**Background**
A specialist maker of orchard and site machines sells through dealers. Growers, nurseries and small builders ask them for a radio-controlled tracked scissor lift platform. It should carry crates and sacks over soft ground and raise them to working height, so that nobody carries or lifts them by hand.

**Goals**
- Carry and lift 300 kg spread over the deck; stand a 25 % static overload.
- Take a 1,200 x 800 mm pallet layer. Deck top at most 600 mm above ground when lowered and at least 900 mm when raised, with a loaded rise in 15 s or less.
- Drive at 3.5 km/h or more, turn on the spot, and climb and hold a 20° slope, loaded with the deck down.
- Cover 3 km loaded and 40 lifts per charge.
- Stop when the radio link is lost or a stop button is pressed. Keep the deck up if power fails or a supply line breaks.
- Without battery power, allow the deck to be lowered and the machine to be towed. For service, hold the raised empty deck mechanically.

**Constraints**
- At most 1,000 mm wide, for gates, and 1,600 mm long.
- At most 420 kg empty, for a small trailer.
- Mean ground pressure of 30 kPa or less, loaded; 100 mm clear under the belly.
- 48 V supply, 4.8 kW of motors installed in all.
- Outdoor use in rain and mud.
- 150 machines a year. Dealers should sell it for about €11,000, which leaves about €5,500 for factory cost.
- The maker's shop turns, mills, folds, saws, laser-cuts, welds and paints. Regular suppliers cast, forge, extrude, mould plastics and rubber, harden, galvanise, and deliver hydraulics and electronics.

# The design

**What the ground and the load ask**

I allow 375 kg for the empty machine, though I book 330 kg as the nominal figure. With 300 kg on board that is 675 kg, or 6.62 kN. Two rubber belts 150 mm wide with 886 mm between the end wheels give 6,620 / (2 x 150 x 886) = 25 kPa. That settles the belt: a stock 150 x 60 track with 49 links.

The slope isn't the hardest case for the drives. At 20° with 5 % rolling drag each track pulls 1.29 kN. Turning on the spot at a scrub friction of 0.6 takes 0.6 x 6,620 x 0.886 / 4 = 880 N m. Over the 0.684 m gauge that is 1.29 kN per track, and drag brings it to 1.45 kN. At the sprocket's 67 mm pitch radius I need 97 N m.

**Getting a deck under 600 mm**

The hull's floor lies 131 mm up and its top at 318. A 30 mm frame and 40 mm base rails bring me to 388. One scissor stage with 970 mm between the arms' end holes, working from 8° to 43°, puts the deck top at 526 mm lowered and 1,053 raised. A second stage on the same arms would add another 135 mm lowered, which makes 661 and breaks the limit.

The deck, half the scissor and the load weigh 3.66 kN. A cylinder lying flat and pushing the roller end would need 3.66 / tan 8° = 26 kN at the start. I stand it steeply instead, pushing on lugs ahead of a cross tube of the inner arms. Its lever about their pivot is 349 mm lowered, so it needs 3.66 x 961 / 349 = 10.1 kN, and about 7.4 kN at the top. An electric spindle would save the oil, but with 221 mm of travel it closes to roughly 430 mm, and I have 325 between pins. A 50 mm hydraulic cylinder closes to 320. It works at 51 bar, and the relief valve at 60 bar caps it at 11.8 kN. A pump of 2 l/min moves it at 17 mm/s.

The cross tube sees the worst of this. At 11.8 kN, half the force at 228 mm from each arm bends it with 1.34 kN m, or 194 MPa in a 45 x 7 tube, so it is S355. The arms are 60 x 12 S355. As a lift with 300 kg starts, each carries about 0.86 kN m at the tube, which is 119 MPa. The cylinder lifts the inner arms, so the outer ones press their base rollers upward with 1 kN each. The rollers therefore run captive in 40 mm channels: 31 mm rollers in a 32 mm gap. Lowered, the arms rest on four welded blocks, and the piston stays over 4 mm off its seat, so bumps bypass the cylinder.

The deck is a 3 mm pan, 1,446 x 890, with its edges folded down over a frame of thin tubes. It takes the pallet layer and covers the tracks.

**Two drives in a narrow hull**

Of the 4.8 kW, 0.8 goes to the pump and 2 to each track. A 4,000 rpm motor through 25:1 gives 107 N m at 90 % efficiency, and 160 for seconds, against the 97 needed. The reducer is rated 130 and 195. The hull is 482 mm wide inside. Motors lying across it would take 222 mm each with their brakes, leaving less than 40 mm for two reducers. So the motors lie lengthwise on right-angle hypoid reducers with hollow outputs.

The sprocket overhangs its flanged bearing by 81 mm. With 3 kN of belt tension the shaft sees 243 N m, reversed at every turn: 158 MPa in 25 mm of 42CrMo4. I leave it plain, without a shoulder at that place, and position everything with spacers clamped by the end bolts.

Each spring-applied brake holds 4 N m, which is 100 N m at the sprocket. The pair holds 3.0 kN against the 2.26 kN of the 20° slope. A latching hand release lets the dead machine be towed.

**Keeping the belts on**

Each side has six road wheels that straddle the belt's guide horns. Six rigid wheels would lift off over a stone, so the middle four sit on two bogies that rock 9° each way. The idler's fork slides 60 mm in a rectangular guide. An M16 rod pushes it through a spherical washer and floats in a 24 mm hole, so the guide takes the moment and the rod only thrust.

Two 35 x 35 x 4 beams of S355 run through hull and track frames. Standing loaded, each end carries 1.65 kN at 97 mm outside the hull, about 38 MPa, which leaves room for shocks.

**How 150 a year are made**

At this volume and cost aim I want no press tools. Hull, frames, scissor and deck are mostly laser-cut plate and sawn stock tube, welded in jigs and painted. The scissor's pivot bores are reamed in line after welding; the plates for the cylinder's pins are reamed singly and welded on a dummy pin. Axles, pins, hubs and spacers are turned. The road wheels are the exception: 1,800 a year pay for a pattern, so they are sand-cast iron with 3° of draft in the dishes, and only rims and bearing seats are turned. Sprockets are cut from wear plate.

I buy tracks, gear motors, brakes, cylinder, power pack, bearings and switchgear. Lithium cells would save weight, but the price decides for four 12 V, 45 Ah sealed lead blocks, and their 50 kg fit in the mass limit. For 3 km on soft ground at 8 % drag and 70 % efficiency I need 0.63 kWh, and 40 lifts take 0.12. The blocks hold 2.16.

**Cables, oil and stopping**

Battery cables are 16 mm² and lead through a 125 A fuse, an isolator and a contactor. Leads run in two ducts along the hull, and the deck needs none. The hose arches from the rear power pack to a burst valve in the cylinder's port. A check valve holds the load, and a knob on the nose opens a hand valve by Bowden cable.

The stop button, or the receiver's relay when the link drops, cuts the current to brake coils, contactors and lowering valve, and the controllers' enable, without the processor. Until a switch reports the deck landed, the machine only creeps at 0.25 m/s. That alone would let it lift on a slope. With 300 kg centred 500 mm over the raised deck, and the machine's own centre taken as 500 mm up, the whole centres at (300 x 1,553 + 375 x 500) / 675 = 968 mm and tips sideways about a belt's middle at atan(342 / 968) = 19°. So a tilt sensor on the control board blocks lifting beyond 5°, and driving with the deck up, but never lowering. The hull is open above, so most electrical units are sealed or boxed and the floor has four drain holes.

**Assembly and service**

Hull and track frames are one weldment, top frame and lift base another. Power pack, drives, wheels and idlers go in first. The endless tracks are lifted on while nothing stands above them. Then come cylinder, electrics and batteries, then the top frame on twelve M8 bolts, the scissor through notches in the rails, and the deck. Two hooks flip over the outer arms' tie and hold the raised deck. The price I pay is that a new track, gear motor or power pack means taking the whole lift off.

**Check against the brief**

- 300 kg: static strength met by calculation. But every full lift swings the cross tube by 166 MPa at the lugs' welds; their fatigue life isn't shown and must be worked out before release. The 25 % overload puts about 12.1 kN on the cylinder, so 199 MPa in the cross tube; that is just above what the relief valve allows, so it is carried, but not lifted from the bottom. To be tested.
- Deck: met, 1,446 x 890; 526 mm lowered, 1,053 raised. Rise: met by calculation, 13 s.
- Speed: met, 160 rpm x 0.42 m = 4.0 km/h. Turning and slope: met by calculation, but at the 8 % drag of soft ground the turn asks 104 of the 107 N m, which is thin, the more so on sticky ground. To be tested; if it stalls, the reducers need a slower ratio, for which the speed leaves some room.
- 3 km and 40 lifts: to be tested.
- Stop, lost link, power or line failure, lowering, towing, service hold: provided for; to be tested. Towing also needs an eye on the hull, which isn't in the model yet.
- Width 890 and length 1,446: met.
- Mass: 330 kg nominal, 375 by summing the pieces; met on either, to be weighed.
- Ground pressure: met, 25 kPa.
- Belly: met, nearly 122 mm under the bolt heads. The track frames' cheeks hang to 58 mm close beside the belts.
- 48 V, 4.8 kW: met.
- Rain and mud: to be tested.
- Price: not costed, so the €5,500 is open until suppliers' prices and shop hours are summed. Lead batteries, stock tube, plate without press tools and a single stage serve it.

Weak spots: guarding is missed. The arms pass each other and the base with 2 mm of room, unguarded, so nobody may stand by the scissor while it moves. Before release a bellows between deck and lift base must close it in on all four sides, with the stop button left outside; it must open for the service hooks and, with the deck lowered too, for the brakes' hand releases. How flat it folds under the lowered deck has to be worked out, and it takes some of the 45 kg I have left in the mass limit. The stop button sits only 384 mm above ground; I still have to ask the maker whether the transmitter's stop makes up for that, or a second button must go higher. The raised deck is for level ground, and the tilt sensor's 5° has still to be tested on the raised, loaded machine. The model as it stands doesn't have the bellows yet.

design.py (build123d, millimetres) builds the pieces and their assembly, and ends with product, the parts list, where each made piece names the folder of its shop programs. Its other words: bodies: what moves as one, the first standing still; joins: how the copies of a body hold; joints: a tree, each at 0 in the pose drawn; stops: copies that meet at the end of a range; loops: pins that close a linkage; couples: gears, screws, belts and cables; cables: drawn only; order: each copy with the way it comes from, and how far; show: about six seconds of the product at work; carries: the load of its use; yearly: how many are made in a year; spec: the ratings, loads, sizes and flows of such a product; drives: what moves each axis; tools: tool points with their payload. Part 1 of 4:

FILE: design.py
"""Tracked scissor lift platform: 300 kg, 48 V, radio controlled.

Sizes have x forward (the sprocket end) and y to the left; the machine stands turned by HEADING about z.
"""

import math

from build123d import *


HEADING = 90
SIDES = (-1, 1)  # right, left
UP = (Align.CENTER, Align.CENTER, Align.MIN)
DOWN = (Align.CENTER, Align.CENTER, Align.MAX)

# Stock plate and sections (width, height, wall, corner radius)
THIN, PLATE, THICK, HEAVY = 4, 6, 8, 12
SLIP = 0.4  # play of a tube in a cut hole
BEAM = (35, 35, 4, 6)
FOOT_TUBE = (35, 35, 2.5, 4)
FRAME = (30, 30, 2, 4)
BASE_END = (30, 40, 2, 4)
BASE_BEAM = (60, 40, 3, 5)
DECK_BEAM = (40, 40, 3, 5)
DECK_TUBE = (20, 40, 1.5, 4)
GUIDE = (70, 50, 4, 6)
SLIDER = (60, 40, 3, 5)
RAIL, RAIL_WALL = 40, 4  # square channel

# Threads: pitch and clearance hole
PITCH = {3: 0.5, 4: 0.7, 5: 0.8, 6: 1, 8: 1.25, 10: 1.5, 12: 1.75, 16: 2}
CLEAR = {3: 3.4, 4: 4.5, 5: 5.5, 6: 6.6, 8: 9, 10: 11, 12: 13, 16: 17.5}
TAP_DRILL = {4: 3.3, 8: 6.8, 10: 8.5, 12: 10.2, 16: 14}
TAP_DEPTH = {8: 18, 10: 24, 12: 28}
TAP_ROOM = 4  # pitches drilled beyond a blind thread
LEAD_IN = 0.5
RUN, PUSH = 0.05, 0.01  # running play, and that in a bearing's standing ring (g6), off the shaft
WELD_PLAY, JIG_PLAY = 0.6, 0.25  # a pin's end play in welded lugs, and its play in holes that only a jig has lined up
SEAT_PRESS, NYLON_PRESS = 0.02, 0.08  # a bearing's seat in metal (N7) and in nylon
DRAFT, CAST_R = 3, 4
STITCH, STITCH_PITCH, STITCHES, GUIDE_BEAD = (5, 25), 190, 8, 7  # weld beads: leg and length

# Rubber track 150 x 60 x 49
TRACK_Y, TRACK_W, TRACK_PITCH, TRACK_LINKS = 342, 150, 60, 49
BAND, TREAD, CORD, CORE, HORN = 13, 12, 6, 8, 20  # band, tread lug, cord depth, core bar, guide horn
HORN_Y = (12, 26)
TRACK_HOLE = (32, 16)

# Track frames; u is measured along them from their middle
CARRIAGE_X, CARRIAGE_L, CARRIAGE_W, CARRIAGE_TOP = -24, 954, 168, 178
CARRIAGE_IN = CARRIAGE_W - 2 * PLATE
BEAM_U, BEAM_Z = 340, 154
TRACK_STAY_X, TRACK_STAY_L = -120, 25
SKIRT = [(477, 58, 18), (322, 58, 18), (246, 126, 22), (222, 118, 22), (192, 77, 26), (130, 77, 26), (96, 118, 26)]  # u, z, corner radius
WHEEL_D, WHEEL_W, WHEEL_GAP, WHEEL_WAIST, WHEEL_DISH, WHEEL_HUB = 110, 124, 56, 58, 98, 76
WHEEL_Z = BAND + TREAD + WHEEL_D / 2
END_WHEEL_U, BOGIE_U, BOGIE_Z, BOGIE_ARM, BOGIE_SWING = 443, 157, 116, 78, 9
BOGIE_EAR, BOGIE_EAR_FILLET = (50, 7, 14), 3  # reach, tip and root radius of the ears that meet the track top at full swing
BOGIE_W, BOGIE_TUBE = CARRIAGE_IN - 4, 34
BOGIE_IN = BOGIE_W - 2 * PLATE
WHEEL_BEARING, ROLLER_BEARING = (20, 47, 14, 28.6), (15, 35, 11, 21.4)  # 6204 and 6202: bore, outside, width, inner ring
AXLE_COLLAR, HUB_BORE, AXLE_BOLT = 26, 42, 12

# Idler and take-up
IDLER_X, IDLER_Z, IDLER_D, IDLER_W, IDLER_RIM = -599, 203, 150, 20, 7
IDLER_HUB, IDLER_HUB_W, IDLER_HOLES, IDLER_HOLE, IDLER_HOLE_R = 60, 68, 6, 26, 49
FORK_IN, FORK_H, FORK_END = 80, 44, -474
FORK_PANELS, FORK_PANEL, FORK_PANEL_R = [(22, 98), (106, 119)], (30, 2), 5  # sunk panels in the legs: their ends from the axle; height and depth
GUIDE_X = (-418, -300)
TAKE_UP = (-4, GUIDE_X[0] - FORK_END)  # outward the taut track ends it; as a track wears, the rod gives 24 in all
IDLER_NOTCH = (56, 30)
ROD_D, ROD_L, PLUG_T = 16, 180, 16
ROD_HOLE = 24  # the rod floats in the bracket, so that the guide takes the idler's moment and the rod only thrust
ROD_SEAT, ROD_WASHER, ROD_BALL, ROD_STACK = (19, 40, 7), (17, 30, 5.3), 22, 9  # DIN 6319 G and C: bore, outside, height; ball radius; both together
ROD_NUT, ROD_THIN_NUT = (24, 14.8), (24, 8)
KEEPER_WASHER, KEEPER_PLAY = (17, 30, 3), 0.5  # a self-locking nut keeps the fork in while the track is off, and never clamps
BRACKET_X, BRACKET_W, BRACKET_H, BRACKET_FOOT, BRACKET_BOLTS, GUSSET = -200, 84, 42, (70, 140), (44, 118), 38
BRACKET_FOOT_X = BRACKET_X + 20
SPANNER_ROOM = (36, 60)  # room for the jaws under the nuts
SPANNER_X = BRACKET_X - SPANNER_ROOM[0] / 2

# Carrier rollers
CARRIER_X, CARRIER_Z, CARRIER_D, CARRIER_W, CARRIER_GAP = 92, 240, 92, 38, 60
POST, POST_H, POST_FOOT, POST_BOLTS, CARRIER_AXLE = (50, 30), 76, (130, 70), (104, 44), 20

# Sprocket and drive shaft; sizes along the shaft are distances from the machine's middle
SPROCKET_X, SPROCKET_Z, TEETH, SPROCKET_TIP = 586, 225, 7, 72
SPROCKET_R = TEETH * TRACK_PITCH / (2 * math.pi) - CORD  # where the band lies
HUB_Y, HUB_D, HUB_FLANGE, HUB_PCD, HUB_SCREWS = (312, 362), 38, 78, 62, 4
SHAFT_D, SHAFT_COLLAR, KEY, KEY_DEPTH, KEY_Y = 25, 32, (40, 8, 7), 4, (175, 337)  # keys to DIN 6885
END_WASHER, END_BOLT = 38, 10

# Flanged bearing unit UCF205
UCF_A = 95  # side of the flange
UCF_W = 68  # hub diameter at the flange
UCF_E = 70  # bolt spacing
UCF_HOLE = 12  # bolt hole
UCF_G = 14  # flange thickness
UCF_HUB = 27  # height of the housing
UCF_I = 16  # height of the bearing's middle
UCF_BORE = 25  # shaft diameter
UCF_SEAT = 52  # ball seat of the insert
UCF_B = 34.1  # inner ring's length
UCF_SHORT = 14.3  # inner ring from the middle to its short end
UCF_BO = 17  # insert's outer ring width
UCF_RIM = 33.7  # inner ring's outside
UCF_GRUB = 6  # two grub screws, 120 degrees apart
UCF_KEY = 3  # hexagon key for them
UCF_END = 5  # grub screws from the long end

# Gear motors
DRIVE_Y, RATIO, MOTOR_WATTS, MOTOR_RPM = 175, 25, 2000, 4000
DRIVE_TORQUE = round(MOTOR_WATTS / (MOTOR_RPM * math.pi / 30) * RATIO * 0.9)  # N m; a loaded turn on the spot asks 96 to 104
CASE_R, CASE_W, CASE_NOSE, CASE_PCD, HYPOID, SLEEVE = 60, 92, 90, 85, 20, 40
MOTOR_SIDE, MOTOR_L, MOTOR_FLANGE, MOTOR_PCD, MOTOR_SHAFT, MOTOR_OUTLETS = 110, 180, 10, 130, 19, (150, 115)
SHAFT_Y = (DRIVE_Y - CASE_W / 2 + 0.5, HUB_Y[1] - 0.5)
MOTOR_X = SPROCKET_X - CASE_NOSE

# Spring-applied brake. Both hold the loaded machine on 25 degrees and stop it at 0.32 g; raised, it would tip at 0.47 g
BRAKE_OD = 87  # coil body's diameter
BRAKE_L = 42.3  # length from the mounting face
BRAKE_PCD = 72  # circle of the three mounting screws
BRAKE_HOLE = 4.3  # hole for a mounting screw
BRAKE_SLEEVE = 8  # diameter of the spacer sleeves round the screws
BRAKE_FLANGE = 6  # thickness of the steel flange that the disc rubs on
BRAKE_DISC = 6  # friction disc's thickness
BRAKE_PLATE = 5  # armature plate's thickness
BRAKE_GAP = 0.2  # air gap when braked
BRAKE_BORE = 14  # hub's bore, H7
BRAKE_KEY = 5  # keyway's width
BRAKE_KH = 2.3  # keyway's depth in the hub
BRAKE_HUB = 24  # hub's outer diameter
BRAKE_HL = 18  # hub's length
BRAKE_WIRE = 1.6  # lead's outer diameter
BRAKE_RING = (2, 22, 1.5)  # the sealing ring's ends and wall
BRAKE_LEVER, BRAKE_YOKE = 100, (30, 40, 3)  # hand release: the lever's reach; its yoke's ends and wall
BRAKE_COIL = BRAKE_FLANGE + BRAKE_DISC + BRAKE_PLATE + BRAKE_GAP
BRAKE_OUTLET = BRAKE_COIL + 0.3 * (BRAKE_L - BRAKE_COIL)

# Hull
HULL_Y, HULL_Z, HULL_TOP, HULL_REAR = 245, 131, 318, -545
HULL_IN, FLOOR_Z = HULL_Y - THIN, HULL_Z + THIN
NOSE_X, NOSE_Z, NOSE_TOP = (574, 654), 187, 285
HULL_LINE = [(HULL_REAR, HULL_TOP), (HULL_REAR, HULL_Z), (NOSE_X[0], HULL_Z), (NOSE_X[1], NOSE_Z), (NOSE_X[1], NOSE_TOP)]
WINDOW_X, WINDOW_Z, WINDOW_R = (-86, 505), (188, 296), 25
BEAM_X = (CARRIAGE_X - BEAM_U, CARRIAGE_X + BEAM_U)
KEEL_Y, KEEL_H = 36, 37
TRAY_X, TRAY = -207, (240, 200)
TRAY_Z = FLOOR_Z + KEEL_H + THIN

# Top frame and lift base
FRAME_L, FRAME_W, RIB_X = 1360, 660, (-530, 245, 625)
BASE_W, BASE_Z = 640, HULL_TOP + FRAME[1]
BASE_IN, BASE_MID, RAIL_L = BASE_W - 2 * RAIL, BASE_Z + RAIL / 2, FRAME_L - 2 * THIN
NOTCH_X, NOTCH = 630, (36, 32)  # the rollers drop in here, 41 beyond the end of their travel
LUG_L, LUG_H = 24, RAIL - 2 * RAIL_WALL
CLEAT_BOLTS, CLEAT_EDGE, CLEAT_Z, CLEAT_WAY = (8, 38), 14, 307, (1, -1, -1)  # each rib is bolted to the hull's sides, ahead of it or behind

# Scissor
ARM_HALF, ARM_W, ARM_T, ARM_OFFSET, ARM_KINK, ARM_END = 485, 60, HEAVY, 22, 437, 18
LIFT_ANGLE, LIFT_LOW, LIFT_HIGH = 40, 8, 43
INNER_Y, OUTER_Y = 258, 272
INNER_IN, OUTER_IN = 2 * INNER_Y - ARM_T, 2 * OUTER_Y - ARM_T
ROLLER_D, ROLLER_W, STUB_COLLAR, PRESS = 31, 20, 24, 0.04
ROLLER_DROP = (RAIL - 2 * RAIL_WALL - ROLLER_D) / 2  # a roller lies on the loaded flange, clear of the other
PIVOT_X, PIVOT_Z = -390, BASE_MID + ROLLER_DROP  # the cylinder lifts the inner arms, so the outer ones press their rollers upward
SPAN, RISE = (2 * ARM_HALF * f(math.radians(LIFT_ANGLE)) for f in (math.cos, math.sin))
CENTRE_X, CENTRE_Z, ROLLER_X, TOP_Z = PIVOT_X + SPAN / 2, PIVOT_Z + RISE / 2, PIVOT_X + SPAN, PIVOT_Z + RISE
ARM_U = math.sqrt(ARM_HALF**2 - ARM_OFFSET**2)
BAR_ANGLE = LIFT_ANGLE - math.degrees(math.asin(ARM_OFFSET / ARM_HALF))
PIN_D, ARM_HOLE, CENTRE_D, CENTRE_HOLE, RAM_PIN = 16, 18, 14, 16, 20
PIVOT_BUSH, CENTRE_BUSH, BOGIE_BUSH = (16, 18, 12, 24, 1), (14, 16, 12, 22, 1), (20, 23, 16.5, 30, 1.5)  # bore, outside, length, flange, its thickness
CLIP_GROOVE, CLIP_SLOT, CLIP_T, CLIP_LUG, CLIP_BACK = 15.2, 1.1, 1, 3.7, 2.2  # circlip DIN 471, 16 x 1
PIN_HEAD, PIN_RIM, PIN_TIP, PIN_FLOAT = 4, 6, 4, 0.2
PIN_FLAT, PIN_KEEPER = 8.5, (15, 20)  # a flat on each pivot pin's head lies against a welded keeper, so that only the bush turns
LUG_GAP, SHIM = 3, (16, 22, 1.5)  # room on each side of an arm for the scatter of two weldments; a shim of 0.5 to 2 takes it up
PIVOT_GRIP = ARM_T + 2 * (LUG_GAP + THICK)
CENTRE_PLAY, CENTRE_JOURNAL, CENTRE_BOSS = 0.5, 40, (24, 10)
CENTRE_L, CENTRE_SPIGOT = 2 * (OUTER_Y + CENTRE_PLAY) + ARM_T, (OUTER_IN - INNER_IN) / 2 - CENTRE_BUSH[4] - CENTRE_PLAY
LIFT_TUBE, LIFT_TUBE_U, LIFT_PIN, LIFT_LUG_Y, LIFT_LUG_R = (45, 7), -180, (-119, 16), 24, 20
FOOT_TUBE_U, FOOT_TUBE_TILT = -440, -26
BRACE, BRACE_RUN, TIE = (20, 3), 150, (30, 2.5)
LANDING, LANDING_U = (HEAVY, 20, 50), 280  # blocks inside the outer arms, on which the lowered scissor rests
LOW_BAR_ANGLE = BAR_ANGLE - LIFT_ANGLE + LIFT_LOW

# Bush of a lift roller
ROLLER_BUSH_BORE = 16  # shaft diameter
ROLLER_BUSH_OD = 18  # housing bore
ROLLER_BUSH_L = 20  # length
ROLLER_BUSH_WALL = 1.0  # wall thickness
ROLLER_BUSH_CH = 0.6  # length of the 20 degree lead-in outside

# Cylinder
RAM_X, RAM_Z, RAM_BORE, RAM_ROD, RAM_TUBE, RAM_CLOSED, RAM_STROKE = 130, 158, 50, 35, 60, 320, 230
RAM_EYE, RAM_NECK, RAM_PISTON, RAM_PORT = 36, 20, 22, 45
EYE_HALF = (KEEL_Y - THICK / 2 - 0.5, LIFT_LUG_Y - HEAVY / 2 - 0.5)  # half the width of the foot's eye and of the rod's
EYE_BUSH = (RAM_PIN, 23, 15)  # bore, outside, length: one in each end of an eye, so that no steel runs on the pins
RAM_GLAND = RAM_CLOSED - 2 * RAM_NECK - RAM_PISTON - RAM_STROKE
VENT_X, VENT_Y, VENT_D, VENT_BOSS = RAM_CLOSED - RAM_NECK - RAM_GLAND - 2, 35, 3, 12  # the rod side breathes just under the gland
BREATHER, BREATHER_L, BREATHER_TAP, BREATHER_HEAD = 5, 4, 5, (8, 4)  # thread, its length, the port's depth, the head's flats and height
RELIEF_BAR = 60  # 300 kg ask 51 bar of the lowered lift, and 54 with friction
RAM_FORCE = round(RELIEF_BAR / 10 * math.pi * RAM_BORE**2 / 4, -2)

# Deck
DECK_L, DECK_W, DECK_RIM, DECK_T, DECK_EAR = 1446, 890, 45, 3, 2.7
DECK_MID = TOP_Z - ROLLER_DROP
DECK_Z = DECK_MID + RAIL / 2 + DECK_T
DECK_RAIL_IN, DECK_RAIL_END = 600, 600
DECK_RIB_X, DECK_BEAM_X, OUTRIGGER_X = (-545, 190), (PIVOT_X - LUG_L - DECK_BEAM[0] / 2, 0), (-545, 0, 590)
RIM_L, RIM_W = DECK_L - 2 * DECK_T, DECK_W - 2 * DECK_T
DECK_RAIL_X = (DECK_TUBE[0] - RIM_L / 2, DECK_RAIL_END)
SPINE_X = (PIVOT_X - LUG_L, DECK_BEAM_X[1] - DECK_BEAM[0] / 2)
STAY_X = (DECK_BEAM_X[1] + DECK_BEAM[0] / 2, DECK_RIB_X[1] - DECK_TUBE[0] / 2)
OUTRIGGER_L = RIM_W / 2 - DECK_TUBE[0] - DECK_RAIL_IN / 2 - RAIL
BASE_STUB, DECK_STUB = BASE_IN / 2 + 6 - OUTER_Y - ARM_T / 2, DECK_RAIL_IN / 2 + 6 - INNER_Y - ARM_T / 2

# Service props: hooks that are flipped over the outer arms' tie and hold the raised lift
PROP_X, PROP_Y, PROP_H = RIB_X[1], 228, PIVOT_Z - BASE_Z  # the hinge lies level with the tie
PROP_L, PROP_W, PROP_HUB, PROP_HOLE, PROP_HEEL, PROP_LAND, PROP_RAMP = 120, 20, 12.5, 8.5, (4, 20), 5, 34
PROP_THROAT, PROP_REACH, PROP_UNDERCUT = TIE[0] / 2 + 0.25, 60, 20  # the jaw wraps the tie by twice the friction angle past its middle
PROP_WASHER, PROP_PLAY = (8.4, 16, 1.6), 0.2
PROP_FORK = HEAVY + 2 * (PROP_WASHER[2] + PROP_PLAY)

# Limit switches: flush M18 barrels, set by their nuts and slots
SENSOR, SENSOR_NUT, SENSOR_GAP, SENSOR_RAIL, SENSOR_SLOT = (18, 45), (24, 4), 3, (78, 32), (54, 14)
LOW_X, HIGH_Y, HIGH_LEAD, HIGH_RAIL_Z = -70, 60, 8, 328
LOW_CENTRE = Vector(PIVOT_X, PIVOT_Z) + Vector(ARM_HALF, 0).rotate(Axis.Z, LIFT_LOW)
LOW_EDGE = LOW_CENTRE.Y + (LOW_X - LOW_CENTRE.X) * math.tan(math.radians(LOW_BAR_ANGLE)) - ARM_W / 2 / math.cos(math.radians(LOW_BAR_ANGLE))
SENSOR_AT = [  # their faces: under the outer arms' tie when the deck is up, and under the left inner arm within 6 of the deck's landing
    (round(PIVOT_X + 2 * ARM_HALF * math.cos(math.radians(LIFT_HIGH))) - HIGH_LEAD, HIGH_Y, PIVOT_Z - TIE[0] / 2 - SENSOR_GAP),
    (LOW_X, INNER_Y, round(LOW_EDGE) - SENSOR_GAP),
]
SENSOR_RAIL_Z = (HIGH_RAIL_Z, BASE_Z + RAIL_WALL)

# Emergency stop station on the left side, out of the machine's path
STOP_X, STOP_PLATE, STOP_PASSAGE = -235, 72, 20
STOP_Z = BASE_Z + STOP_PLATE / 2
STOP_A = 68  # box, square
STOP_H = 53  # box height, without the button
STOP_BASE_H = 27  # height of the grey base
STOP_WALL = 2.5  # wall thickness
STOP_FIX = (40, 54)  # fixing holes apart
STOP_NECK = 22  # the button's neck
STOP_COLLAR = (29.5, 11)  # collar's diameter and height
STOP_HEAD = (40, 19)  # mushroom head's diameter and height
STOP_RISE = 39  # head's top above the lid
STOP_GUARD = (64, 58, 30)  # guard ring: outside, bore, height
STOP_ENTRY, GLAND = (0, STOP_Z - BASE_MID), (12, 8, 15, 22)  # the cable comes in from behind; the gland's thread, its length, flats, height

# Batteries
BATTERY, BATTERY_X, TERMINAL = (224, 120, 175), -40, (90, 40, 16, 12)
PAD, PAD_GAP = (150, 30, 10), 7  # foam on top, outside and at the end of each battery takes up its tolerance
BATTERY_Y, BATTERY_STEP = HULL_IN - PAD_GAP - BATTERY[1] / 2, BATTERY[0]
BATTERY_RAIL = (8, 8, 440)  # welded on the side away from the batteries only
STRAP_W, STRAP_T, STRAP_FOOT = 30, 3, 32
STRAP_L, STRAP_H = 2 * (BATTERY_STEP + PAD_GAP + STRAP_T), BATTERY[2] + PAD_GAP + STRAP_T
STRAP_BOLTS = STRAP_L + 2 * 19

# Power pack and electrics
PACK_X, PACK_Y, PACK_BLOCK, PACK_BOLTS, PACK_AXIS, PACK_PORT = -462, -55, (110, 60, 125), 82, 66, 108
PUMP_GLAND, SOLENOID_L, HOSE_END_L, BANJO_L = 125, 55, 48, 52
HAND_VALVE, FILLER_X = (21, 89, 20), -28  # y, z and length of the hand lowering valve; the filler stands between rib and base beam
CONTROLLER, CONTROLLER_Y, CONTROLLER_HOLES = (190, 89, 50), 48.5, (206, 60)
BOX_X, BOX_Y, BOX, BOX_T, BOX_PILLARS, ENTRY, ENTRY_Z = 478, -62, (160, 100, 63), 1.5, (142, 80), (72, 24), 40
LID = (BOX[0] + 4, BOX[1] + 4, 12)
PILLAR_H, GASKET_T, BOX_CORNER = 65, 5, 2 * BOX_T  # the pillars let the rim sink 1.5 into the foam
BOARD, BOARD_HOLES, BOARD_PROP, BOARD_LIFT = (124, 86, 1.6), (114, 76), (-12, 0), 8
TILT_SENSOR, TILT_AT = (20, 16, 6), (25, 0)  # on the board, clear of its plugs and screws
BLOCK_X, BLOCK_Y, BLOCK, BLOCK_HOLES = 372, 42, (44, 104, 38), 116
CONTACTOR, CONTACTOR_HOLES, CONTACTOR_AT = (44, 44, 58), 58, [(535, 32), (535, 88)]
CONVERTER, CONVERTER_HOLES, CONVERTER_AT = (46, 64, 24), 76, (455, 60)
RESISTOR, RESISTOR_HOLES, RESISTOR_AT = (16, 28, 15), 42, (413, 60)
RECEIVER, RECEIVER_HOLES, RECEIVER_AT = (44, 30, 16), 56, (190, 0)
COAX = (-14, -8, 24)  # the receiver's antenna socket
DUCT, DUCT_HOLES, DUCT_X, DUCT_Y = (200, 40, 40), 160, 95, 78
PANEL_Z = 240
PANEL = {"isolator": (88, 25), "lowering": (37, 12), "antenna": (-4, 12), "socket": (-42, 20), "gauge": (-88, 28)}  # y, neck
GAUGE_HOLES = [(0, s * 23) for s in SIDES]


def circle_at(radius, angle):
    return radius * math.cos(math.radians(angle)), radius * math.sin(math.radians(angle))


def grid(length, width, x=0, y=0):
    return [(x + a * length / 2, y + b * width / 2) for a in SIDES for b in SIDES]


def ring_of(diameter, count, start=0, x=0, y=0):
    return [(x + a, y + b) for a, b in (circle_at(diameter / 2, start + 360 * k / count) for k in range(count))]


def tangents(circles):
    """For circles (x, y, r) in anticlockwise order: the angle on each one's rim, in degrees, at which a taut band leaves it."""
    return [math.degrees(math.atan2(b[1] - a[1], b[0] - a[0]) - math.acos((a[2] - b[2]) / math.dist(a[:2], b[:2]))) for a, b in zip(circles, circles[1:] + circles[:1])]


def wrapped(circles):
    """The face inside a taut band round the circles; a radius of 0 is a corner."""
    leave = tangents(circles)
    rim = lambda c, angle: Vector(c[:2]) + circle_at(c[2], angle)
    with BuildSketch() as face:
        with BuildLine():
            for k, c in enumerate(circles):
                if c[2]:
                    CenterArc(c[:2], c[2], leave[k - 1], (leave[k] - leave[k - 1]) % 360)
                Line(rim(c, leave[k]), rim(circles[(k + 1) % len(circles)], leave[k]))
        make_face()
    return face.sketch


def rounded(corners):
    """A polygon through (x, y, corner radius)."""
    with BuildSketch() as face:
        Polygon(*[c[:2] for c in corners], align=None)
        for x, y, radius in corners:
            if radius:
                fillet(face.vertices().sort_by_distance((x, y, 0))[0], radius)
    return face.sketch


def plate(outline, thickness, *holes):
    """A flat piece on z = 0; each of holes is (diameter, places)."""
    with BuildPart() as piece:
        with BuildSketch():
            add(outline)
            for diameter, places in holes:
                with Locations(*places):
                    Circle(diameter / 2, mode=Mode.SUBTRACT)
        extrude(amount=thickness, dir=(0, 0, 1))
    return piece.part


def box_tube(section, length, mitred=False):
    """A length of rectangular tube along z; if mitred, length is that of its long side, at +x."""
    width, height, wall, radius = section
    with BuildPart() as tube:
        with BuildSketch():
            RectangleRounded(width, height, radius)
            RectangleRounded(width - 2 * wall, height - 2 * wall, radius - wall, mode=Mode.SUBTRACT)
        extrude(amount=length / 2, both=True)
        for end in SIDES if mitred else ():
            split(bisect_by=Plane((width / 2, 0, end * length / 2), z_dir=(1, 0, -end)))
    return tube.part


def round_tube(section, length):
    with BuildPart() as tube:
        Cylinder(section[0] / 2, length)
        Cylinder(section[0] / 2 - section[1], length, mode=Mode.SUBTRACT)
    return tube.part


def channel(length):
    """A rail along z, its back on y = 0, open toward +y."""
    with BuildPart() as rail:
        with BuildSketch():
            Rectangle(RAIL, RAIL, align=(Align.CENTER, Align.MIN))
            with Locations((0, RAIL_WALL)):
                Rectangle(RAIL - 2 * RAIL_WALL, RAIL, align=(Align.CENTER, Align.MIN), mode=Mode.SUBTRACT)
        extrude(amount=length / 2, both=True)
    return rail.part


def turned(outline):
    """A round piece about z from its half section, as (diameter, z)."""
    with BuildPart() as piece:
        with BuildSketch(Plane.XZ):
            Polygon(*[(d / 2, z) for d, z in outline], align=None)
        revolve(axis=Axis.Z)
    return piece.part


def both_ends(half):
    """A half section that is alike at both ends, from its half above z = 0."""
    return half + [(d, -z) for d, z in half[::-1]]


def tapped_end(thread, z):
    """The half section of a blind tapped hole in the end at z, from its mouth to the drill's point."""
    core, depth = TAP_DRILL[thread], TAP_DEPTH[thread]
    floor = z - depth - TAP_ROOM * PITCH[thread]
    return [(thread, z), (thread, z - depth), (core, z - depth), (core, floor), (0, floor - core / 2 * math.tan(math.radians(20)))]


def shaft_end(diameter, z):
    return [(diameter, z - LEAD_IN), (diameter - 2 * LEAD_IN, z)]


def bore_mouth(diameter, z):
    return [(diameter + 2 * LEAD_IN, z), (diameter, z - LEAD_IN)]


def pan(length, width, height, thickness, ear=0):
    """A sheet on z = 0 with its four edges folded up, inside radius one thickness; above the bends the walls reach further by ear."""
    bend = 2 * thickness
    with BuildPart() as sheet:
        Box(length - 2 * bend, width - 2 * bend, thickness, align=UP)
        for plane, across_size, along_size in ((Plane.XZ, length, width), (Plane.YZ, width, length)):
            with BuildSketch(plane):
                add(rounded([(-across_size / 2, 0, bend), (across_size / 2, 0, bend), (across_size / 2, height, 0), (-across_size / 2, height, 0)]))
                inside = across_size / 2 - thickness
                add(rounded([(-inside, thickness, thickness), (inside, thickness, thickness), (inside, height, 0), (-inside, height, 0)]), mode=Mode.SUBTRACT)
            extrude(amount=along_size / 2 - bend, both=True)
            with Locations(*[plane.x_dir * s * (across_size - thickness) / 2 + (0, 0, bend) for s in SIDES]):
                wall = (thickness, along_size - 2 * bend + 2 * ear)
                Box(*(wall if plane == Plane.XZ else wall[::-1]), height - bend, align=UP)
    return sheet.part


def bent_strip(line, thickness, width):
    """A strip bent along (x, z) corners, its metal to the left of them, inside radius one thickness."""
    ways = [(Vector(b) - Vector(a)).normalized() for a, b in zip(line, line[1:])]
    near, far = [], []
    for point, before, after in zip(line, ways[:1] + ways, ways + ways[-1:]):
        shift = Vector(-before.Y - after.Y, before.X + after.X) * (thickness / (1 + before.dot(after)))
        turn = before.cross(after).Z
        radii = (0, 0) if abs(turn) < 1e-6 else (2 * thickness, thickness) if turn > 0 else (thickness, 2 * thickness)
        near.append((*point, radii[0]))
        far.append((point[0] + shift.X, point[1] + shift.Y, radii[1]))
    with BuildPart() as strip:
        with BuildSketch(Plane.XZ):
            add(rounded(near + far[::-1]))
        extrude(amount=width / 2, both=True)
    return strip.part


# Hull

PACK_HOLES = [(PACK_X + s * PACK_BOLTS / 2, PACK_Y) for s in SIDES]
STRAP_HOLES = grid(STRAP_BOLTS, 2 * BATTERY_Y, BATTERY_X)
PILLAR_HOLES = grid(*BOX_PILLARS, BOX_X, BOX_Y)
GEAR_HOLES = (
    [(BLOCK_X, BLOCK_Y + s * BLOCK_HOLES / 2) for s in SIDES]
    + [(x + s * CONTACTOR_HOLES / 2, y) for x, y in CONTACTOR_AT for s in SIDES]
    + [(CONVERTER_AT[0], CONVERTER_AT[1] + s * CONVERTER_HOLES / 2) for s in SIDES]
    + [(RESISTOR_AT[0], RESISTOR_AT[1] + s * RESISTOR_HOLES / 2) for s in SIDES]
    + [(RECEIVER_AT[0] + s * RECEIVER_HOLES / 2, RECEIVER_AT[1]) for s in SIDES]
    + grid(DUCT_HOLES, 2 * DUCT_Y, DUCT_X)
)
DRAIN_HOLES = [(x, 0) for x in (-420, -30, 270, 350)]
FLOOR_HOLES = [(CLEAR[10], PACK_HOLES), (CLEAR[8], STRAP_HOLES), (12, DRAIN_HOLES)]
PANEL_PLAY, GAUGE_TAPS = 0.3, [(PANEL["gauge"][0] + y, PANEL_Z + z) for y, z in GAUGE_HOLES]
CLEAT_HOLES = [(x + way * u, CLEAT_Z) for x, way in zip(RIB_X, CLEAT_WAY) for u in CLEAT_BOLTS]


def make_hull_floor():
    with BuildPart() as floor:
        add(bent_strip(HULL_LINE, THIN, 2 * HULL_IN))
        with BuildSketch(Plane.XY.offset(HULL_Z)):
            for diameter, places in FLOOR_HOLES + [(4, GEAR_HOLES + PILLAR_HOLES)]:
                with Locations(*places):
                    Circle(diameter / 2)
        extrude(amount=THIN, mode=Mode.SUBTRACT)
        with BuildSketch(Plane.YZ.offset(NOSE_X[1])):
            for y, thread in PANEL.values():
                with Locations((y, PANEL_Z)):
                    Circle((thread + PANEL_PLAY) / 2)
            with Locations(*GAUGE_TAPS):
                Circle(4 / 2)
        extrude(amount=-THIN, mode=Mode.SUBTRACT)
    return floor.part


def make_hull_side():
    with BuildSketch() as outline:
        add(rounded([(*HULL_LINE[0], 0), *[(*p, 2 * THIN) for p in HULL_LINE[1:4]], (NOSE_X[1], HULL_TOP, 0)]))
        with Locations((sum(WINDOW_X) / 2, sum(WINDOW_Z) / 2)):
            RectangleRounded(WINDOW_X[1] - WINDOW_X[0], WINDOW_Z[1] - WINDOW_Z[0], WINDOW_R, mode=Mode.SUBTRACT)
        with Locations(*[(x, BEAM_Z) for x in BEAM_X]):
            RectangleRounded(BEAM[0] + SLIP, BEAM[1] + SLIP, BEAM[3], mode=Mode.SUBTRACT)
    return plate(outline.sketch, THIN, (40, [(SPROCKET_X, SPROCKET_Z)]), (CLEAR[10], grid(UCF_E, UCF_E, SPROCKET_X, SPROCKET_Z)), (CLEAR[8], CLEAT_HOLES))


def make_bearing_pad():
    return plate(RectangleRounded(UCF_A + 1, UCF_A + 1, 13), HEAVY, (40, [(0, 0)]), (10, grid(UCF_E, UCF_E)))


def make_reducer_plate():  # stands on the floor and follows the nose
    rear, top, slope = SPROCKET_X - 52, SPROCKET_Z + 52, math.atan2(NOSE_Z - HULL_Z, NOSE_X[1] - NOSE_X[0])
    knee, front = NOSE_X[0] - THIN * math.tan(slope / 2), NOSE_X[1] - THIN
    outline = rounded([(rear, FLOOR_Z, 0), (knee, FLOOR_Z, 6), (front, FLOOR_Z + (front - knee) * math.tan(slope), 6), (front, top, 0), (rear, top, 12)])
    return plate(outline, PLATE, (END_WASHER + 6, [(SPROCKET_X, SPROCKET_Z)]), (CLEAR[8], ring_of(CASE_PCD, 4, 45, SPROCKET_X, SPROCKET_Z)))


def make_keel():  # carries the cylinder's foot to both cross beams
    rear, front, top = BEAM_X[0] + BEAM[0] / 2, BEAM_X[1] - BEAM[0] / 2, FLOOR_Z + KEEL_H
    outline = rounded([(rear, FLOOR_Z, 0), (front, FLOOR_Z, 0), (front, top, 0), (RAM_X + 70, top, 30), (RAM_X + 5, top + 18, 30), (RAM_X - 25, top, 20), (rear, top, 0)])
    return plate(outline, THICK, (RAM_PIN, [(RAM_X, RAM_Z)]))


CONTROLLER_SCREWS = [p for s in SIDES for p in grid(*CONTROLLER_HOLES, 0, s * CONTROLLER_Y)]


def make_controller_tray():
    return plate(RectangleRounded(*TRAY, 8), THIN, (4, CONTROLLER_SCREWS))


def make_battery_rail():
    with BuildPart() as rail:
        Box(*BATTERY_RAIL)
    return rail.part


def make_cross_beam():
    return box_tube(BEAM, 2 * TRACK_Y + CARRIAGE_W)


def make_track_stay():  # ties the track frame's top to the hull's side
    return box_tube(BEAM, TRACK_STAY_L)


def weld_bead(leg, length):
    """A fillet along z, in the angle between +x and +y."""
    with BuildPart() as bead:
        with BuildSketch(Plane.XZ):
            SlotOverall(length, 2 * leg, rotation=90)
            split(bisect_by=Plane.YZ)
        revolve(axis=Axis.Z, revolution_arc=90)
    return bead.part


def make_track_plate():
    half = [(CARRIAGE_L / 2, CARRIAGE_TOP, 2), *SKIRT]
    with BuildSketch() as outline:
        add(rounded([(-u, z, r) for u, z, r in half] + half[::-1]))
        with Locations(*[(s * BEAM_U, BEAM_Z) for s in SIDES]):
            RectangleRounded(BEAM[0] + SLIP, BEAM[1] + SLIP, BEAM[3], mode=Mode.SUBTRACT)
    return plate(outline.sketch, PLATE, (CLEAR[AXLE_BOLT], [(s * u, z) for s in SIDES for u, z in ((END_WHEEL_U, WHEEL_Z), (BOGIE_U, BOGIE_Z))]))


TOP_BOLTS = grid(*BRACKET_BOLTS, BRACKET_FOOT_X) + grid(*POST_BOLTS, CARRIER_X)


def make_track_top():
    with BuildSketch() as outline:
        Rectangle(CARRIAGE_L, CARRIAGE_IN)
        with Locations((-CARRIAGE_L / 2, 0)):
            RectangleRounded(2 * IDLER_NOTCH[0], IDLER_NOTCH[1], 6, mode=Mode.SUBTRACT)
        with Locations((SPANNER_X - CARRIAGE_X, 0)):
            RectangleRounded(*SPANNER_ROOM, 4, mode=Mode.SUBTRACT)
    return plate(outline.sketch, THIN, (CLEAR[8], [(x - CARRIAGE_X, y) for x, y in TOP_BOLTS]))


def make_fork_guide():
    return box_tube(GUIDE, GUIDE_X[1] - GUIDE_X[0])


# Top frame and lift base


def make_frame_side():
    return box_tube(FRAME, FRAME_L, mitred=True)


def make_frame_end():
    return box_tube(FRAME, FRAME_W, mitred=True)


def make_frame_rib():
    return box_tube(FRAME, FRAME_W - 2 * FRAME[0])


def make_frame_cleat():
    """Welded under a rib, whose middle is x = 0, and up its side"""
    rear, front, foot, top = CLEAT_BOLTS[0] - CLEAT_EDGE, CLEAT_BOLTS[1] + CLEAT_EDGE, CLEAT_Z - CLEAT_EDGE, BASE_Z - FRAME[3]
    outline = rounded([(rear, foot, 4), (front, foot, 4), (front, HULL_TOP, 0), (FRAME[0], top, 0), (FRAME[0] / 2, top, 0), (FRAME[0] / 2, HULL_TOP, 0), (rear, HULL_TOP, 0)])
    return plate(outline, THICK, (8, [(u, CLEAT_Z) for u in CLEAT_BOLTS]))


def make_right_base_rail():
    with BuildPart() as rail:
        add(channel(RAIL_L))
        with BuildSketch(Plane.YZ.offset(-RAIL / 2)):
            with Locations((RAIL, NOTCH_X)):
                RectangleRounded(2 * NOTCH[1], NOTCH[0], 6)
        extrude(amount=RAIL_WALL, mode=Mode.SUBTRACT)
    return rail.part


def make_left_base_rail():
    with BuildPart() as rail:
        mirror(make_right_base_rail(), about=Plane.XY)
        with Locations(Location((0, RAIL_WALL / 2, -STOP_X), (90, 0, 0))):
            Cylinder(STOP_PASSAGE / 2, RAIL_WALL, mode=Mode.SUBTRACT)
    return rail.part


def make_rail_cap():
    return plate(Rectangle(RAIL, RAIL), THIN)


def make_base_end():
    return box_tube(BASE_END, BASE_IN)


def make_base_beam():
    return box_tube(BASE_BEAM, BASE_IN)


def make_pivot_lug():
    return plate(wrapped([(-LUG_L, LUG_H / 2, 0), (-LUG_L, -LUG_H / 2, 0), (0, 0, LUG_H / 2)]), THICK, (PIN_D, [(0, 0)]))


def make_sensor_rail():
    length, width = SENSOR_RAIL
    with BuildSketch() as outline:
        add(rounded([(0, -width / 2, 0), (length, -width / 2, 10), (length, width / 2, 10), (0, width / 2, 0)]))
        with Locations((SENSOR_SLOT[0], 0)):
            SlotCenterToCenter(SENSOR_SLOT[1], SENSOR[0] + SLIP, mode=Mode.SUBTRACT)
    return plate(outline.sketch, THIN)


STOP_HOLES = grid(*STOP_FIX)


def make_stop_plate():
    return plate(RectangleRounded(STOP_PLATE, STOP_PLATE, 6), PLATE, (4, STOP_HOLES), (STOP_PASSAGE, [STOP_ENTRY]))


def make_prop_post():  # a pair on the rib's flat top forks each prop
    half = FRAME[0] / 2 - FRAME[3]
    return plate(wrapped([(-half, -PROP_H, 0), (half, -PROP_H, 0), (0, 0, half)]), PLATE, (PROP_HOLE, [(0, 0)]))


def make_service_prop():
    """Drawn at work. It falls home by its weight, the tie lifts it by the ramp, and under load the undercut jaw can't be knocked off.
    One heel rests on the rib at work, the other when it is stowed."""
    (near, far), top, lean = PROP_HEEL, PROP_THROAT + PROP_W, math.radians(PROP_UNDERCUT)
    tip = PROP_L + PROP_THROAT / math.cos(lean) - PROP_H * math.tan(lean)
    nose = tip + PROP_LAND + PROP_RAMP
    with BuildSketch() as outline:
        add(rounded([(near, -PROP_H, 0), (tip + PROP_LAND, -PROP_H, 0), (nose, PROP_RAMP - PROP_H, 6), (nose - PROP_W, top, 12), (far + PROP_W, top, 12), (far, PROP_H, 6), (near, PROP_H, 0)]))
        add(wrapped([(0, 0, PROP_HUB), (near, -PROP_H, 0), (near, PROP_H, 0)]))
        add(wrapped([(far, -PROP_H, 0), (tip, -PROP_H, 0), (PROP_L, 0, PROP_THROAT), (PROP_REACH, 0, PROP_THROAT)]), mode=Mode.SUBTRACT)
    return plate(outline.sketch, HEAVY, (PROP_HOLE, [(0, 0)]))


# Running gear


def bearing_bore(width, bearing, through, tight=SEAT_PRESS):
    """The half section of a hub's bore with a bearing seat at its end, from the mouth inward."""
    seat, floor = bearing[1] - tight, width / 2 - bearing[2]
    return [*bore_mouth(seat, width / 2), (seat, floor), (through, floor)]


def wheel_dish(edge):
    """(radius, z, corner radius) down the cast wall of a dish, from that height to its floor."""
    floor, slope = WHEEL_HUB / 2, math.tan(math.radians(DRAFT))
    return [(WHEEL_DISH / 2 + (z - WHEEL_W / 2) * slope, z, radius) for z, radius in ((edge, 0), (floor, CAST_R))]


def mirrored_section(half):
    """A piece about z from (radius, z, corner radius) above z = 0, and the same below."""
    with BuildPart() as piece:
        with BuildSketch(Plane.XZ):
            add(rounded(half + [(r, -z, corner) for r, z, corner in half[::-1]]))
        revolve(axis=Axis.Z)
    return piece.part


def make_road_wheel():
    edge, gap, radius = WHEEL_W / 2, WHEEL_GAP / 2, WHEEL_D / 2
    outside = [(WHEEL_WAIST / 2, gap, CAST_R), (radius, gap, 0), (radius, edge - 2, 0), (radius - 2, edge, 0)]
    return mirrored_section(outside + wheel_dish(edge) + [(d / 2, z, 0) for d, z in bearing_bore(WHEEL_HUB, WHEEL_BEARING, HUB_BORE)])


def axle_half(length, collar, diameter=WHEEL_BEARING[0] - PUSH, shoulder=AXLE_COLLAR):
    return [*([(shoulder, collar / 2), (diameter, collar / 2)] if collar else []), *shaft_end(diameter, length / 2)]


def axle(outside, thread):
    """A shaft that is alike at both ends, each with a tapped hole."""
    return turned(both_ends(outside + tapped_end(thread, outside[-1][1])))


END_AXLE = axle_half(CARRIAGE_IN, WHEEL_HUB - 2 * WHEEL_BEARING[2])
BOGIE_AXLE = axle_half(BOGIE_IN, WHEEL_HUB - 2 * WHEEL_BEARING[2])
IDLER_AXLE = axle_half(FORK_IN, IDLER_HUB_W - 2 * WHEEL_BEARING[2])
BOGIE_PIN = axle_half(CARRIAGE_IN, 0, BOGIE_BUSH[0] - RUN)
CARRIER_SHAFT = axle_half(CARRIER_GAP + 2 * CARRIER_W + 0.4, CARRIER_GAP, ROLLER_BEARING[0] - PUSH, CARRIER_AXLE - 0.02)
SPACER_PLAY = 0.25
END_SPACER, BOGIE_SPACER, IDLER_SPACER = (CARRIAGE_IN - WHEEL_HUB) / 2, (BOGIE_IN - WHEEL_HUB) / 2, (FORK_IN - IDLER_HUB_W) / 2


def make_end_axle():
    return axle(END_AXLE, AXLE_BOLT)


def make_bogie_axle():
    return axle(BOGIE_AXLE, AXLE_BOLT)


def make_idler_axle():
    return axle(IDLER_AXLE, AXLE_BOLT)


def make_bogie_pin():
    return axle(BOGIE_PIN, AXLE_BOLT)


def make_carrier_axle():
    return axle(CARRIER_SHAFT, 8)


def spacer(length, diameter=AXLE_COLLAR, shaft=WHEEL_BEARING[0]):
    bore = shaft + SPACER_PLAY
    return turned([(diameter, 0), *shaft_end(diameter, length), *bore_mouth(bore, length), (bore, 0)])


def make_end_spacer():
    return spacer(END_SPACER)


def make_bogie_spacer():
    return spacer(BOGIE_SPACER)


def make_idler_spacer():
    return spacer(IDLER_SPACER)


def make_rocker():
    drop, swing, (reach, tip, root) = WHEEL_Z - BOGIE_Z, math.radians(BOGIE_SWING), BOGIE_EAR
    rise = (CARRIAGE_TOP - THIN - BOGIE_Z - tip - reach * math.sin(swing)) / math.cos(swing)
    with BuildSketch() as outline:
        add(wrapped([(0, 0, 26), (-BOGIE_ARM, drop, 18), (BOGIE_ARM, drop, 18)]))
        for s in SIDES:
            add(wrapped([(s * root, 0, root), (s * reach, rise, tip)]))
        for place in [(s * u, z, 0) for s in SIDES for u, z in ((root, 1.5 * root), (reach - root, root))]:
            fillet(outline.vertices().sort_by_distance(place)[0], BOGIE_EAR_FILLET)
    return plate(outline.sketch, PLATE, (BOGIE_TUBE + 0.2, [(0, 0)]), (CLEAR[AXLE_BOLT], [(s * BOGIE_ARM, drop) for s in SIDES]))


def make_bogie_tube():
    return turned(both_ends(shaft_end(BOGIE_TUBE, BOGIE_W / 2) + bore_mouth(BOGIE_BUSH[1], BOGIE_W / 2)))


def make_idler_hub():
    return turned(both_ends(shaft_end(IDLER_HUB, IDLER_HUB_W / 2) + bearing_bore(IDLER_HUB_W, WHEEL_BEARING, HUB_BORE)))


def make_idler_web():
    return plate(Circle(IDLER_D / 2 - IDLER_RIM - 0.1), PLATE, (IDLER_HUB + 0.2, [(0, 0)]), (IDLER_HOLE, ring_of(2 * IDLER_HOLE_R, IDLER_HOLES)))


def make_idler_rim():
    return round_tube((IDLER_D, IDLER_RIM), IDLER_W)


def make_fork_blank():
    length = FORK_END - IDLER_X
    return plate(wrapped([(length, -FORK_H / 2, 0), (length, FORK_H / 2, 0), (0, 0, FORK_H / 2)]), THICK, (CLEAR[AXLE_BOLT], [(0, 0)]))


def make_fork_leg():
    height, depth = FORK_PANEL
    with BuildPart() as leg:
        add(make_fork_blank())
        with BuildSketch(Plane.XY.offset(THICK)):
            for start, end in FORK_PANELS:
                with Locations(((start + end) / 2, 0)):
                    RectangleRounded(end - start, height, FORK_PANEL_R)
        extrude(amount=-depth, mode=Mode.SUBTRACT)
    return leg.part


def make_fork_bridge():
    return plate(Rectangle(FORK_IN, FORK_H), HEAVY, (12, [(0, 0)]))


def make_fork_slider():
    return box_tube(SLIDER, GUIDE_X[1] - FORK_END)


def make_slider_plug():
    width, height, wall, radius = SLIDER
    return plate(RectangleRounded(width - 2 * wall - 0.2, height - 2 * wall - 0.2, radius - wall + 1), PLUG_T, (ROD_D, [(0, 0)]))


def make_bracket_foot():
    with BuildSketch() as outline:
        RectangleRounded(*BRACKET_FOOT, 8)
        with Locations((SPANNER_X - BRACKET_FOOT_X, 0)):
            RectangleRounded(*SPANNER_ROOM, 4, mode=Mode.SUBTRACT)
    return plate(outline.sketch, PLATE, (CLEAR[8], grid(*BRACKET_BOLTS)))


def make_bracket_wall():
    return plate(Rectangle(BRACKET_W, BRACKET_H, align=(Align.CENTER, Align.MIN)), HEAVY, (ROD_HOLE, [(0, IDLER_Z - CARRIAGE_TOP - PLATE)]))


def make_bracket_gusset():
    return plate(rounded([(0, 0, 0), (GUSSET, 0, 0), (GUSSET, BRACKET_H - 14, 0), (GUSSET - 14, BRACKET_H, 0), (0, BRACKET_H, 0)]), PLATE)


def make_post_foot():
    return plate(RectangleRounded(*POST_FOOT, 8), PLATE, (CLEAR[8], grid(*POST_BOLTS)))


POST_BORE_Z = CARRIER_Z - CARRIAGE_TOP - PLATE


def make_carrier_post():
    with BuildPart() as post:
        Box(*POST, POST_H, align=UP)
        with Locations(Location((0, 0, POST_BORE_Z), (90, 0, 0))):
            Cylinder(CARRIER_AXLE / 2, POST[1], mode=Mode.SUBTRACT)
        with Locations((0, 0, POST_H)):
            Cylinder(8 / 2, POST_H - POST_BORE_Z, align=DOWN, mode=Mode.SUBTRACT)  # M8 for the set bolt
    return post.part


CARRIER_BORE = 30


def make_carrier_roller():
    return turned(both_ends([(CARRIER_D, CARRIER_W / 2 - 3), (CARRIER_D - 6, CARRIER_W / 2), *bearing_bore(CARRIER_W, ROLLER_BEARING, CARRIER_BORE, NYLON_PRESS)]))


# Track drive

HUB_HOLES, HUB_KEYWAY = ring_of(HUB_PCD, HUB_SCREWS, 45), SHAFT_D / 2 + 3.3


def make_sprocket():
    seat = 16
    with BuildSketch() as outline:
        Circle(SPROCKET_TIP)
        with PolarLocations(0, TEETH):
            add(wrapped([(SPROCKET_R - CORE + seat, 0, seat), (SPROCKET_TIP + 6, -26, 0), (SPROCKET_TIP + 6, 26, 0)]), mode=Mode.SUBTRACT)
        fillet(outline.vertices().group_by(lambda v: round(math.hypot(v.X, v.Y), 1))[-1], 5)
    return plate(outline.sketch, HEAVY, (HUB_D + 0.3, [(0, 0)]), (CLEAR[8], HUB_HOLES))


HUB_L, HUB_SEAT = HUB_Y[1] - HUB_Y[0], TRACK_Y - HEAVY / 2 - HUB_Y[0]


def make_sprocket_hub():
    with BuildPart() as hub:
        add(turned([(HUB_FLANGE, 0), *shaft_end(HUB_FLANGE, HUB_SEAT), (HUB_D, HUB_SEAT), *shaft_end(HUB_D, HUB_L), *bore_mouth(SHAFT_D, HUB_L), (SHAFT_D, LEAD_IN), (SHAFT_D + 2 * LEAD_IN, 0)]))
        with BuildSketch():
            Rectangle(HUB_KEYWAY, KEY[1], align=(Align.MIN, Align.CENTER))
            with Locations(*HUB_HOLES):
                Circle(8 / 2)
        extrude(amount=HUB_L, mode=Mode.SUBTRACT)
    return hub.part


SHAFT_L, SHAFT_FIT = SHAFT_Y[1] - SHAFT_Y[0], SHAFT_D - PUSH


def make_drive_shaft():  # without a shoulder, as the track's pull bends it at every turn
    with BuildPart() as shaft:
        add(Pos(0, 0, SHAFT_L / 2) * axle(shaft_end(SHAFT_FIT, SHAFT_L / 2), END_BOLT))
        with BuildSketch(Plane.YZ.offset(SHAFT_D / 2 - KEY_DEPTH)):
            with Locations(*[(0, y - SHAFT_Y[0]) for y in KEY_Y]):
                SlotOverall(KEY[0], KEY[1], rotation=90)
        extrude(amount=KEY_DEPTH, mode=Mode.SUBTRACT)
    return shaft.part


SHAFT_SPACER_Y = (DRIVE_Y + CASE_W / 2, HULL_Y + UCF_I - UCF_SHORT)
HUB_SPACER_Y = (SHAFT_SPACER_Y[1] + UCF_B, HUB_Y[0])  # from the bearing's inner ring to the sprocket's hub


def make_shaft_spacer():
    return spacer(SHAFT_SPACER_Y[1] - SHAFT_SPACER_Y[0], SHAFT_COLLAR, SHAFT_D)


def make_hub_spacer():
    return spacer(HUB_SPACER_Y[1] - HUB_SPACER_Y[0], SHAFT_COLLAR, SHAFT_D)


def make_end_washer():
    return plate(Circle(END_WASHER / 2), THIN, (CLEAR[END_BOLT], [(0, 0)]))


def track_circles(depth):
    """Idler, both end wheels and sprocket, as the track's layer at that depth under its inner face wraps them."""
    ends = [(CARRIAGE_X + s * END_WHEEL_U, WHEEL_Z, WHEEL_D / 2 + depth) for s in SIDES]
    return [(IDLER_X, IDLER_Z, IDLER_D / 2 + CORE + depth), *ends, (SPROCKET_X, SPROCKET_Z, SPROCKET_R + depth)]

def track_places(shift=0.0):
    """For each link, from the idler's top backward: a point on the cord line, and the outward direction."""
    circles = track_circles(CORD)
    leave, runs = tangents(circles), []
    for k, (x, z, radius) in enumerate(circles):
        following = circles[(k + 1) % 4]
        runs.append((math.radians((leave[k] - leave[k - 1]) % 360) * radius, circles[k], leave[k - 1], True))
        runs.append((math.sqrt(math.dist((x, z), following[:2]) ** 2 - (radius - following[2]) ** 2), circles[k], leave[k], False))
    step, places = sum(run[0] for run in runs) / TRACK_LINKS, []
    for link in range(TRACK_LINKS):
        gone, k = (link + shift) * step, 0
        while gone > runs[k][0]:
            gone, k = gone - runs[k][0], k + 1
        _, (x, z, radius), angle, curved = runs[k]
        angle += math.degrees(gone / radius) if curved else 0
        places.append((Vector(x, z) + circle_at(radius, angle) + circle_at(0 if curved else gone, angle + 90), angle))
    return places


SPROCKET_ANGLE = min(track_places(), key=lambda p: -p[0].X)[1]  # a gap of the sprocket holds the foremost core bar


def make_track():
    """Each link's x points outward from the cord line, its y along the track, its z across."""
    inner, outer = -CORD, BAND - CORD
    with BuildPart() as lug:  # half a chevron
        for height, half, edge in ((outer - 5, 19, TRACK_W / 2 - 0.5), (outer + TREAD, 6, TRACK_W / 2 - 4)):
            with BuildSketch(Plane.YZ.offset(height)):
                Polygon((-half - 5, 9), (half - 5, 9), (half + 5, edge), (-half + 5, edge), align=None)
        loft(ruled=True)
    with BuildPart() as core:  # forged bar with two guide horns
        with Locations((inner + 2, 0)):
            Cylinder(CORE + 2, 2 * HORN_Y[0])
        with BuildSketch(*[Plane.XY.offset(z) for z in (HORN_Y[0], -HORN_Y[1])]):
            Polygon((inner + 2, -14), (inner + 2, 14), (inner - HORN, 5), (inner - HORN, -5), align=None)
        extrude(amount=HORN_Y[1] - HORN_Y[0], dir=(0, 0, 1))
    links, gaps = ([Location(point, angle) for point, angle in track_places(shift)] for shift in (0, 0.5))
    with BuildPart() as track:
        with BuildSketch():
            add(wrapped(track_circles(BAND)))
            add(wrapped(track_circles(0)), mode=Mode.SUBTRACT)
        extrude(amount=TRACK_W / 2, both=True)
        with Locations(*gaps):
            Box(2 * BAND, *TRACK_HOLE, mode=Mode.SUBTRACT)
        with Locations(*links):
            add([lug.part, lug.part.mirror(Plane.XY), core.part])
    return track.part


# Scissor


def make_scissor_arm():
    with BuildSketch() as outline:
        Rectangle(2 * ARM_KINK, ARM_W)
        with PolarLocations(0, 2):
            add(wrapped([(ARM_KINK, ARM_W / 2, 0), (ARM_KINK, -ARM_W / 2, 0), (ARM_U, ARM_OFFSET, ARM_END)]))
    return plate(outline.sketch, ARM_T, (ARM_HOLE, [(s * ARM_U, s * ARM_OFFSET) for s in SIDES]), (CENTRE_HOLE, [(0, 0)]))


def make_landing_block():
    with BuildPart() as bar:
        Box(*LANDING)
    return bar.part


def make_lift_tube():
    return round_tube(LIFT_TUBE, INNER_IN)


def make_lift_lug():
    with BuildSketch() as outline:
        add(wrapped([(LIFT_TUBE_U, 0, LIFT_LUG_R), (*LIFT_PIN, LIFT_LUG_R)]))
        with Locations((LIFT_TUBE_U, 0)):
            Circle(LIFT_TUBE[0] / 2, mode=Mode.SUBTRACT)
    return plate(outline.sketch, HEAVY, (RAM_PIN, [LIFT_PIN]))


BRACE_L = round(BRACE_RUN * math.sqrt(2), 1)


def make_brace():
    with BuildPart() as brace:
        add(round_tube(BRACE, BRACE_L + 2 * BRACE[0]))
        for end in SIDES:
            split(bisect_by=Plane((0, 0, end * BRACE_L / 2), z_dir=(1, 0, -end)))
    return brace.part


def make_foot_tube():
    return box_tube(FOOT_TUBE, INNER_IN)


def make_inner_tie():
    return round_tube(TIE, INNER_IN)


def make_outer_tie():
    return round_tube(TIE, OUTER_IN)


def clipped_end(grip):
    """The half section of a pin's end beyond its grip: circlip groove and tip."""
    fit, start, end = PIN_D - RUN, grip + PIN_FLOAT, grip + PIN_FLOAT + CLIP_SLOT
    return [(fit, start), (CLIP_GROOVE, start), (CLIP_GROOVE, end), (fit, end), *shaft_end(fit, grip + PIN_TIP), (0, grip + PIN_TIP)]


def pin_head(diameter, play=RUN):
    return [(0, -PIN_HEAD), (diameter + PIN_RIM, -PIN_HEAD), (diameter + PIN_RIM, 0), (diameter - play, 0)]


def make_pivot_blank():
    return turned(pin_head(PIN_D) + clipped_end(PIVOT_GRIP + WELD_PLAY))


def make_pivot_pin():
    with BuildPart() as pin:
        add(make_pivot_blank())
        split(bisect_by=Plane.YZ.offset(-PIN_FLAT))
    return pin.part


def make_pin_keeper():
    return plate(Rectangle(*PIN_KEEPER, align=(Align.MIN, Align.CENTER)), THIN)


ROD_GRIP, FOOT_GRIP = 2 * LIFT_LUG_Y + HEAVY, 2 * KEEL_Y + THICK


def cylinder_pin(grip, play):
    """A little longer than its grip, so that the screw clamps the washer on the pin's own end."""
    return turned(pin_head(RAM_PIN, play) + shaft_end(RAM_PIN - play, grip + WELD_PLAY) + tapped_end(8, grip + WELD_PLAY))


def make_rod_pin():
    return cylinder_pin(ROD_GRIP, JIG_PLAY)


def make_foot_pin():
    return cylinder_pin(FOOT_GRIP, JIG_PLAY)


def stub(collar, seat):
    """A roller's pin; its seat lies in the arm, below z = 0."""
    return turned([(0, -ARM_T), (seat - 2 * LEAD_IN, -ARM_T), (seat, LEAD_IN - ARM_T), (seat, 0), (STUB_COLLAR, 0), (STUB_COLLAR, collar), (PIN_D - RUN, collar), *clipped_end(collar + ROLLER_W + PIN_FLOAT)])


def make_base_stub():  # short, and pressed in
    return stub(BASE_STUB, ARM_HOLE + PRESS)


def make_deck_stub():  # long, and welded round its collar
    return stub(DECK_STUB, ARM_HOLE - RUN)


def make_lift_roller():
    return turned(both_ends(shaft_end(ROLLER_D, ROLLER_W / 2) + bore_mouth(ARM_HOLE, ROLLER_W / 2)))


CENTRE_ROD = [(CENTRE_D, CENTRE_L / 2 - CENTRE_JOURNAL), (CENTRE_D - RUN, CENTRE_L / 2 - CENTRE_JOURNAL + 2)] + shaft_end(CENTRE_D - RUN, CENTRE_L / 2)


def make_centre_rod():
    return axle(CENTRE_ROD, 8)


def make_centre_boss():
    """Welded to the inner arm; its spigot stands proud as the thrust face."""
    diameter, length = CENTRE_BOSS
    return turned([(CENTRE_D, -length), (diameter, -length), (diameter, 0), (CENTRE_HOLE - RUN, 0), *shaft_end(CENTRE_HOLE - RUN, CENTRE_SPIGOT), (CENTRE_D, CENTRE_SPIGOT)])


# Deck


def make_deck_pan():  # its corners are welded shut and ground round; no bead is drawn
    return pan(DECK_L, DECK_W, DECK_RIM, DECK_T, DECK_EAR)


def make_rim_side():
    return box_tube(DECK_TUBE, RIM_L, mitred=True)


def make_rim_end():
    return box_tube(DECK_TUBE, RIM_W, mitred=True)


def make_deck_rail():
    return channel(DECK_RAIL_X[1] - DECK_RAIL_X[0])


def make_deck_beam():
    return box_tube(DECK_BEAM, DECK_RAIL_IN)


def make_deck_rib():
    return box_tube(DECK_TUBE, DECK_RAIL_IN)


def make_deck_spine():
    return box_tube(DECK_TUBE, SPINE_X[1] - SPINE_X[0])


def make_deck_stay():
    return box_tube(DECK_TUBE, STAY_X[1] - STAY_X[0])


def make_outrigger():
    return box_tube(DECK_TUBE, OUTRIGGER_L)


# Battery straps and control box

STRAP_LINE = [(s * (STRAP_L / 2 + out), z) for s in SIDES for out, z in ((STRAP_FOOT, 0), (-STRAP_T, 0), (-STRAP_T, STRAP_H - STRAP_T))[::-s]]


def make_battery_strap():
    with BuildPart() as strap:
        add(bent_strip(STRAP_LINE, STRAP_T, STRAP_W))
        with GridLocations(STRAP_BOLTS, 0, 2, 1):
            Cylinder(CLEAR[8] / 2, STRAP_T, align=UP, mode=Mode.SUBTRACT)
    return strap.part


def make_battery_pad():
    return plate(Rectangle(*PAD[:2]), PAD[2])


STANDOFF_HOLE, STANDOFF_DEPTH, STANDOFFS = 4.2, 4, grid(*BOARD_HOLES) + [BOARD_PROP]
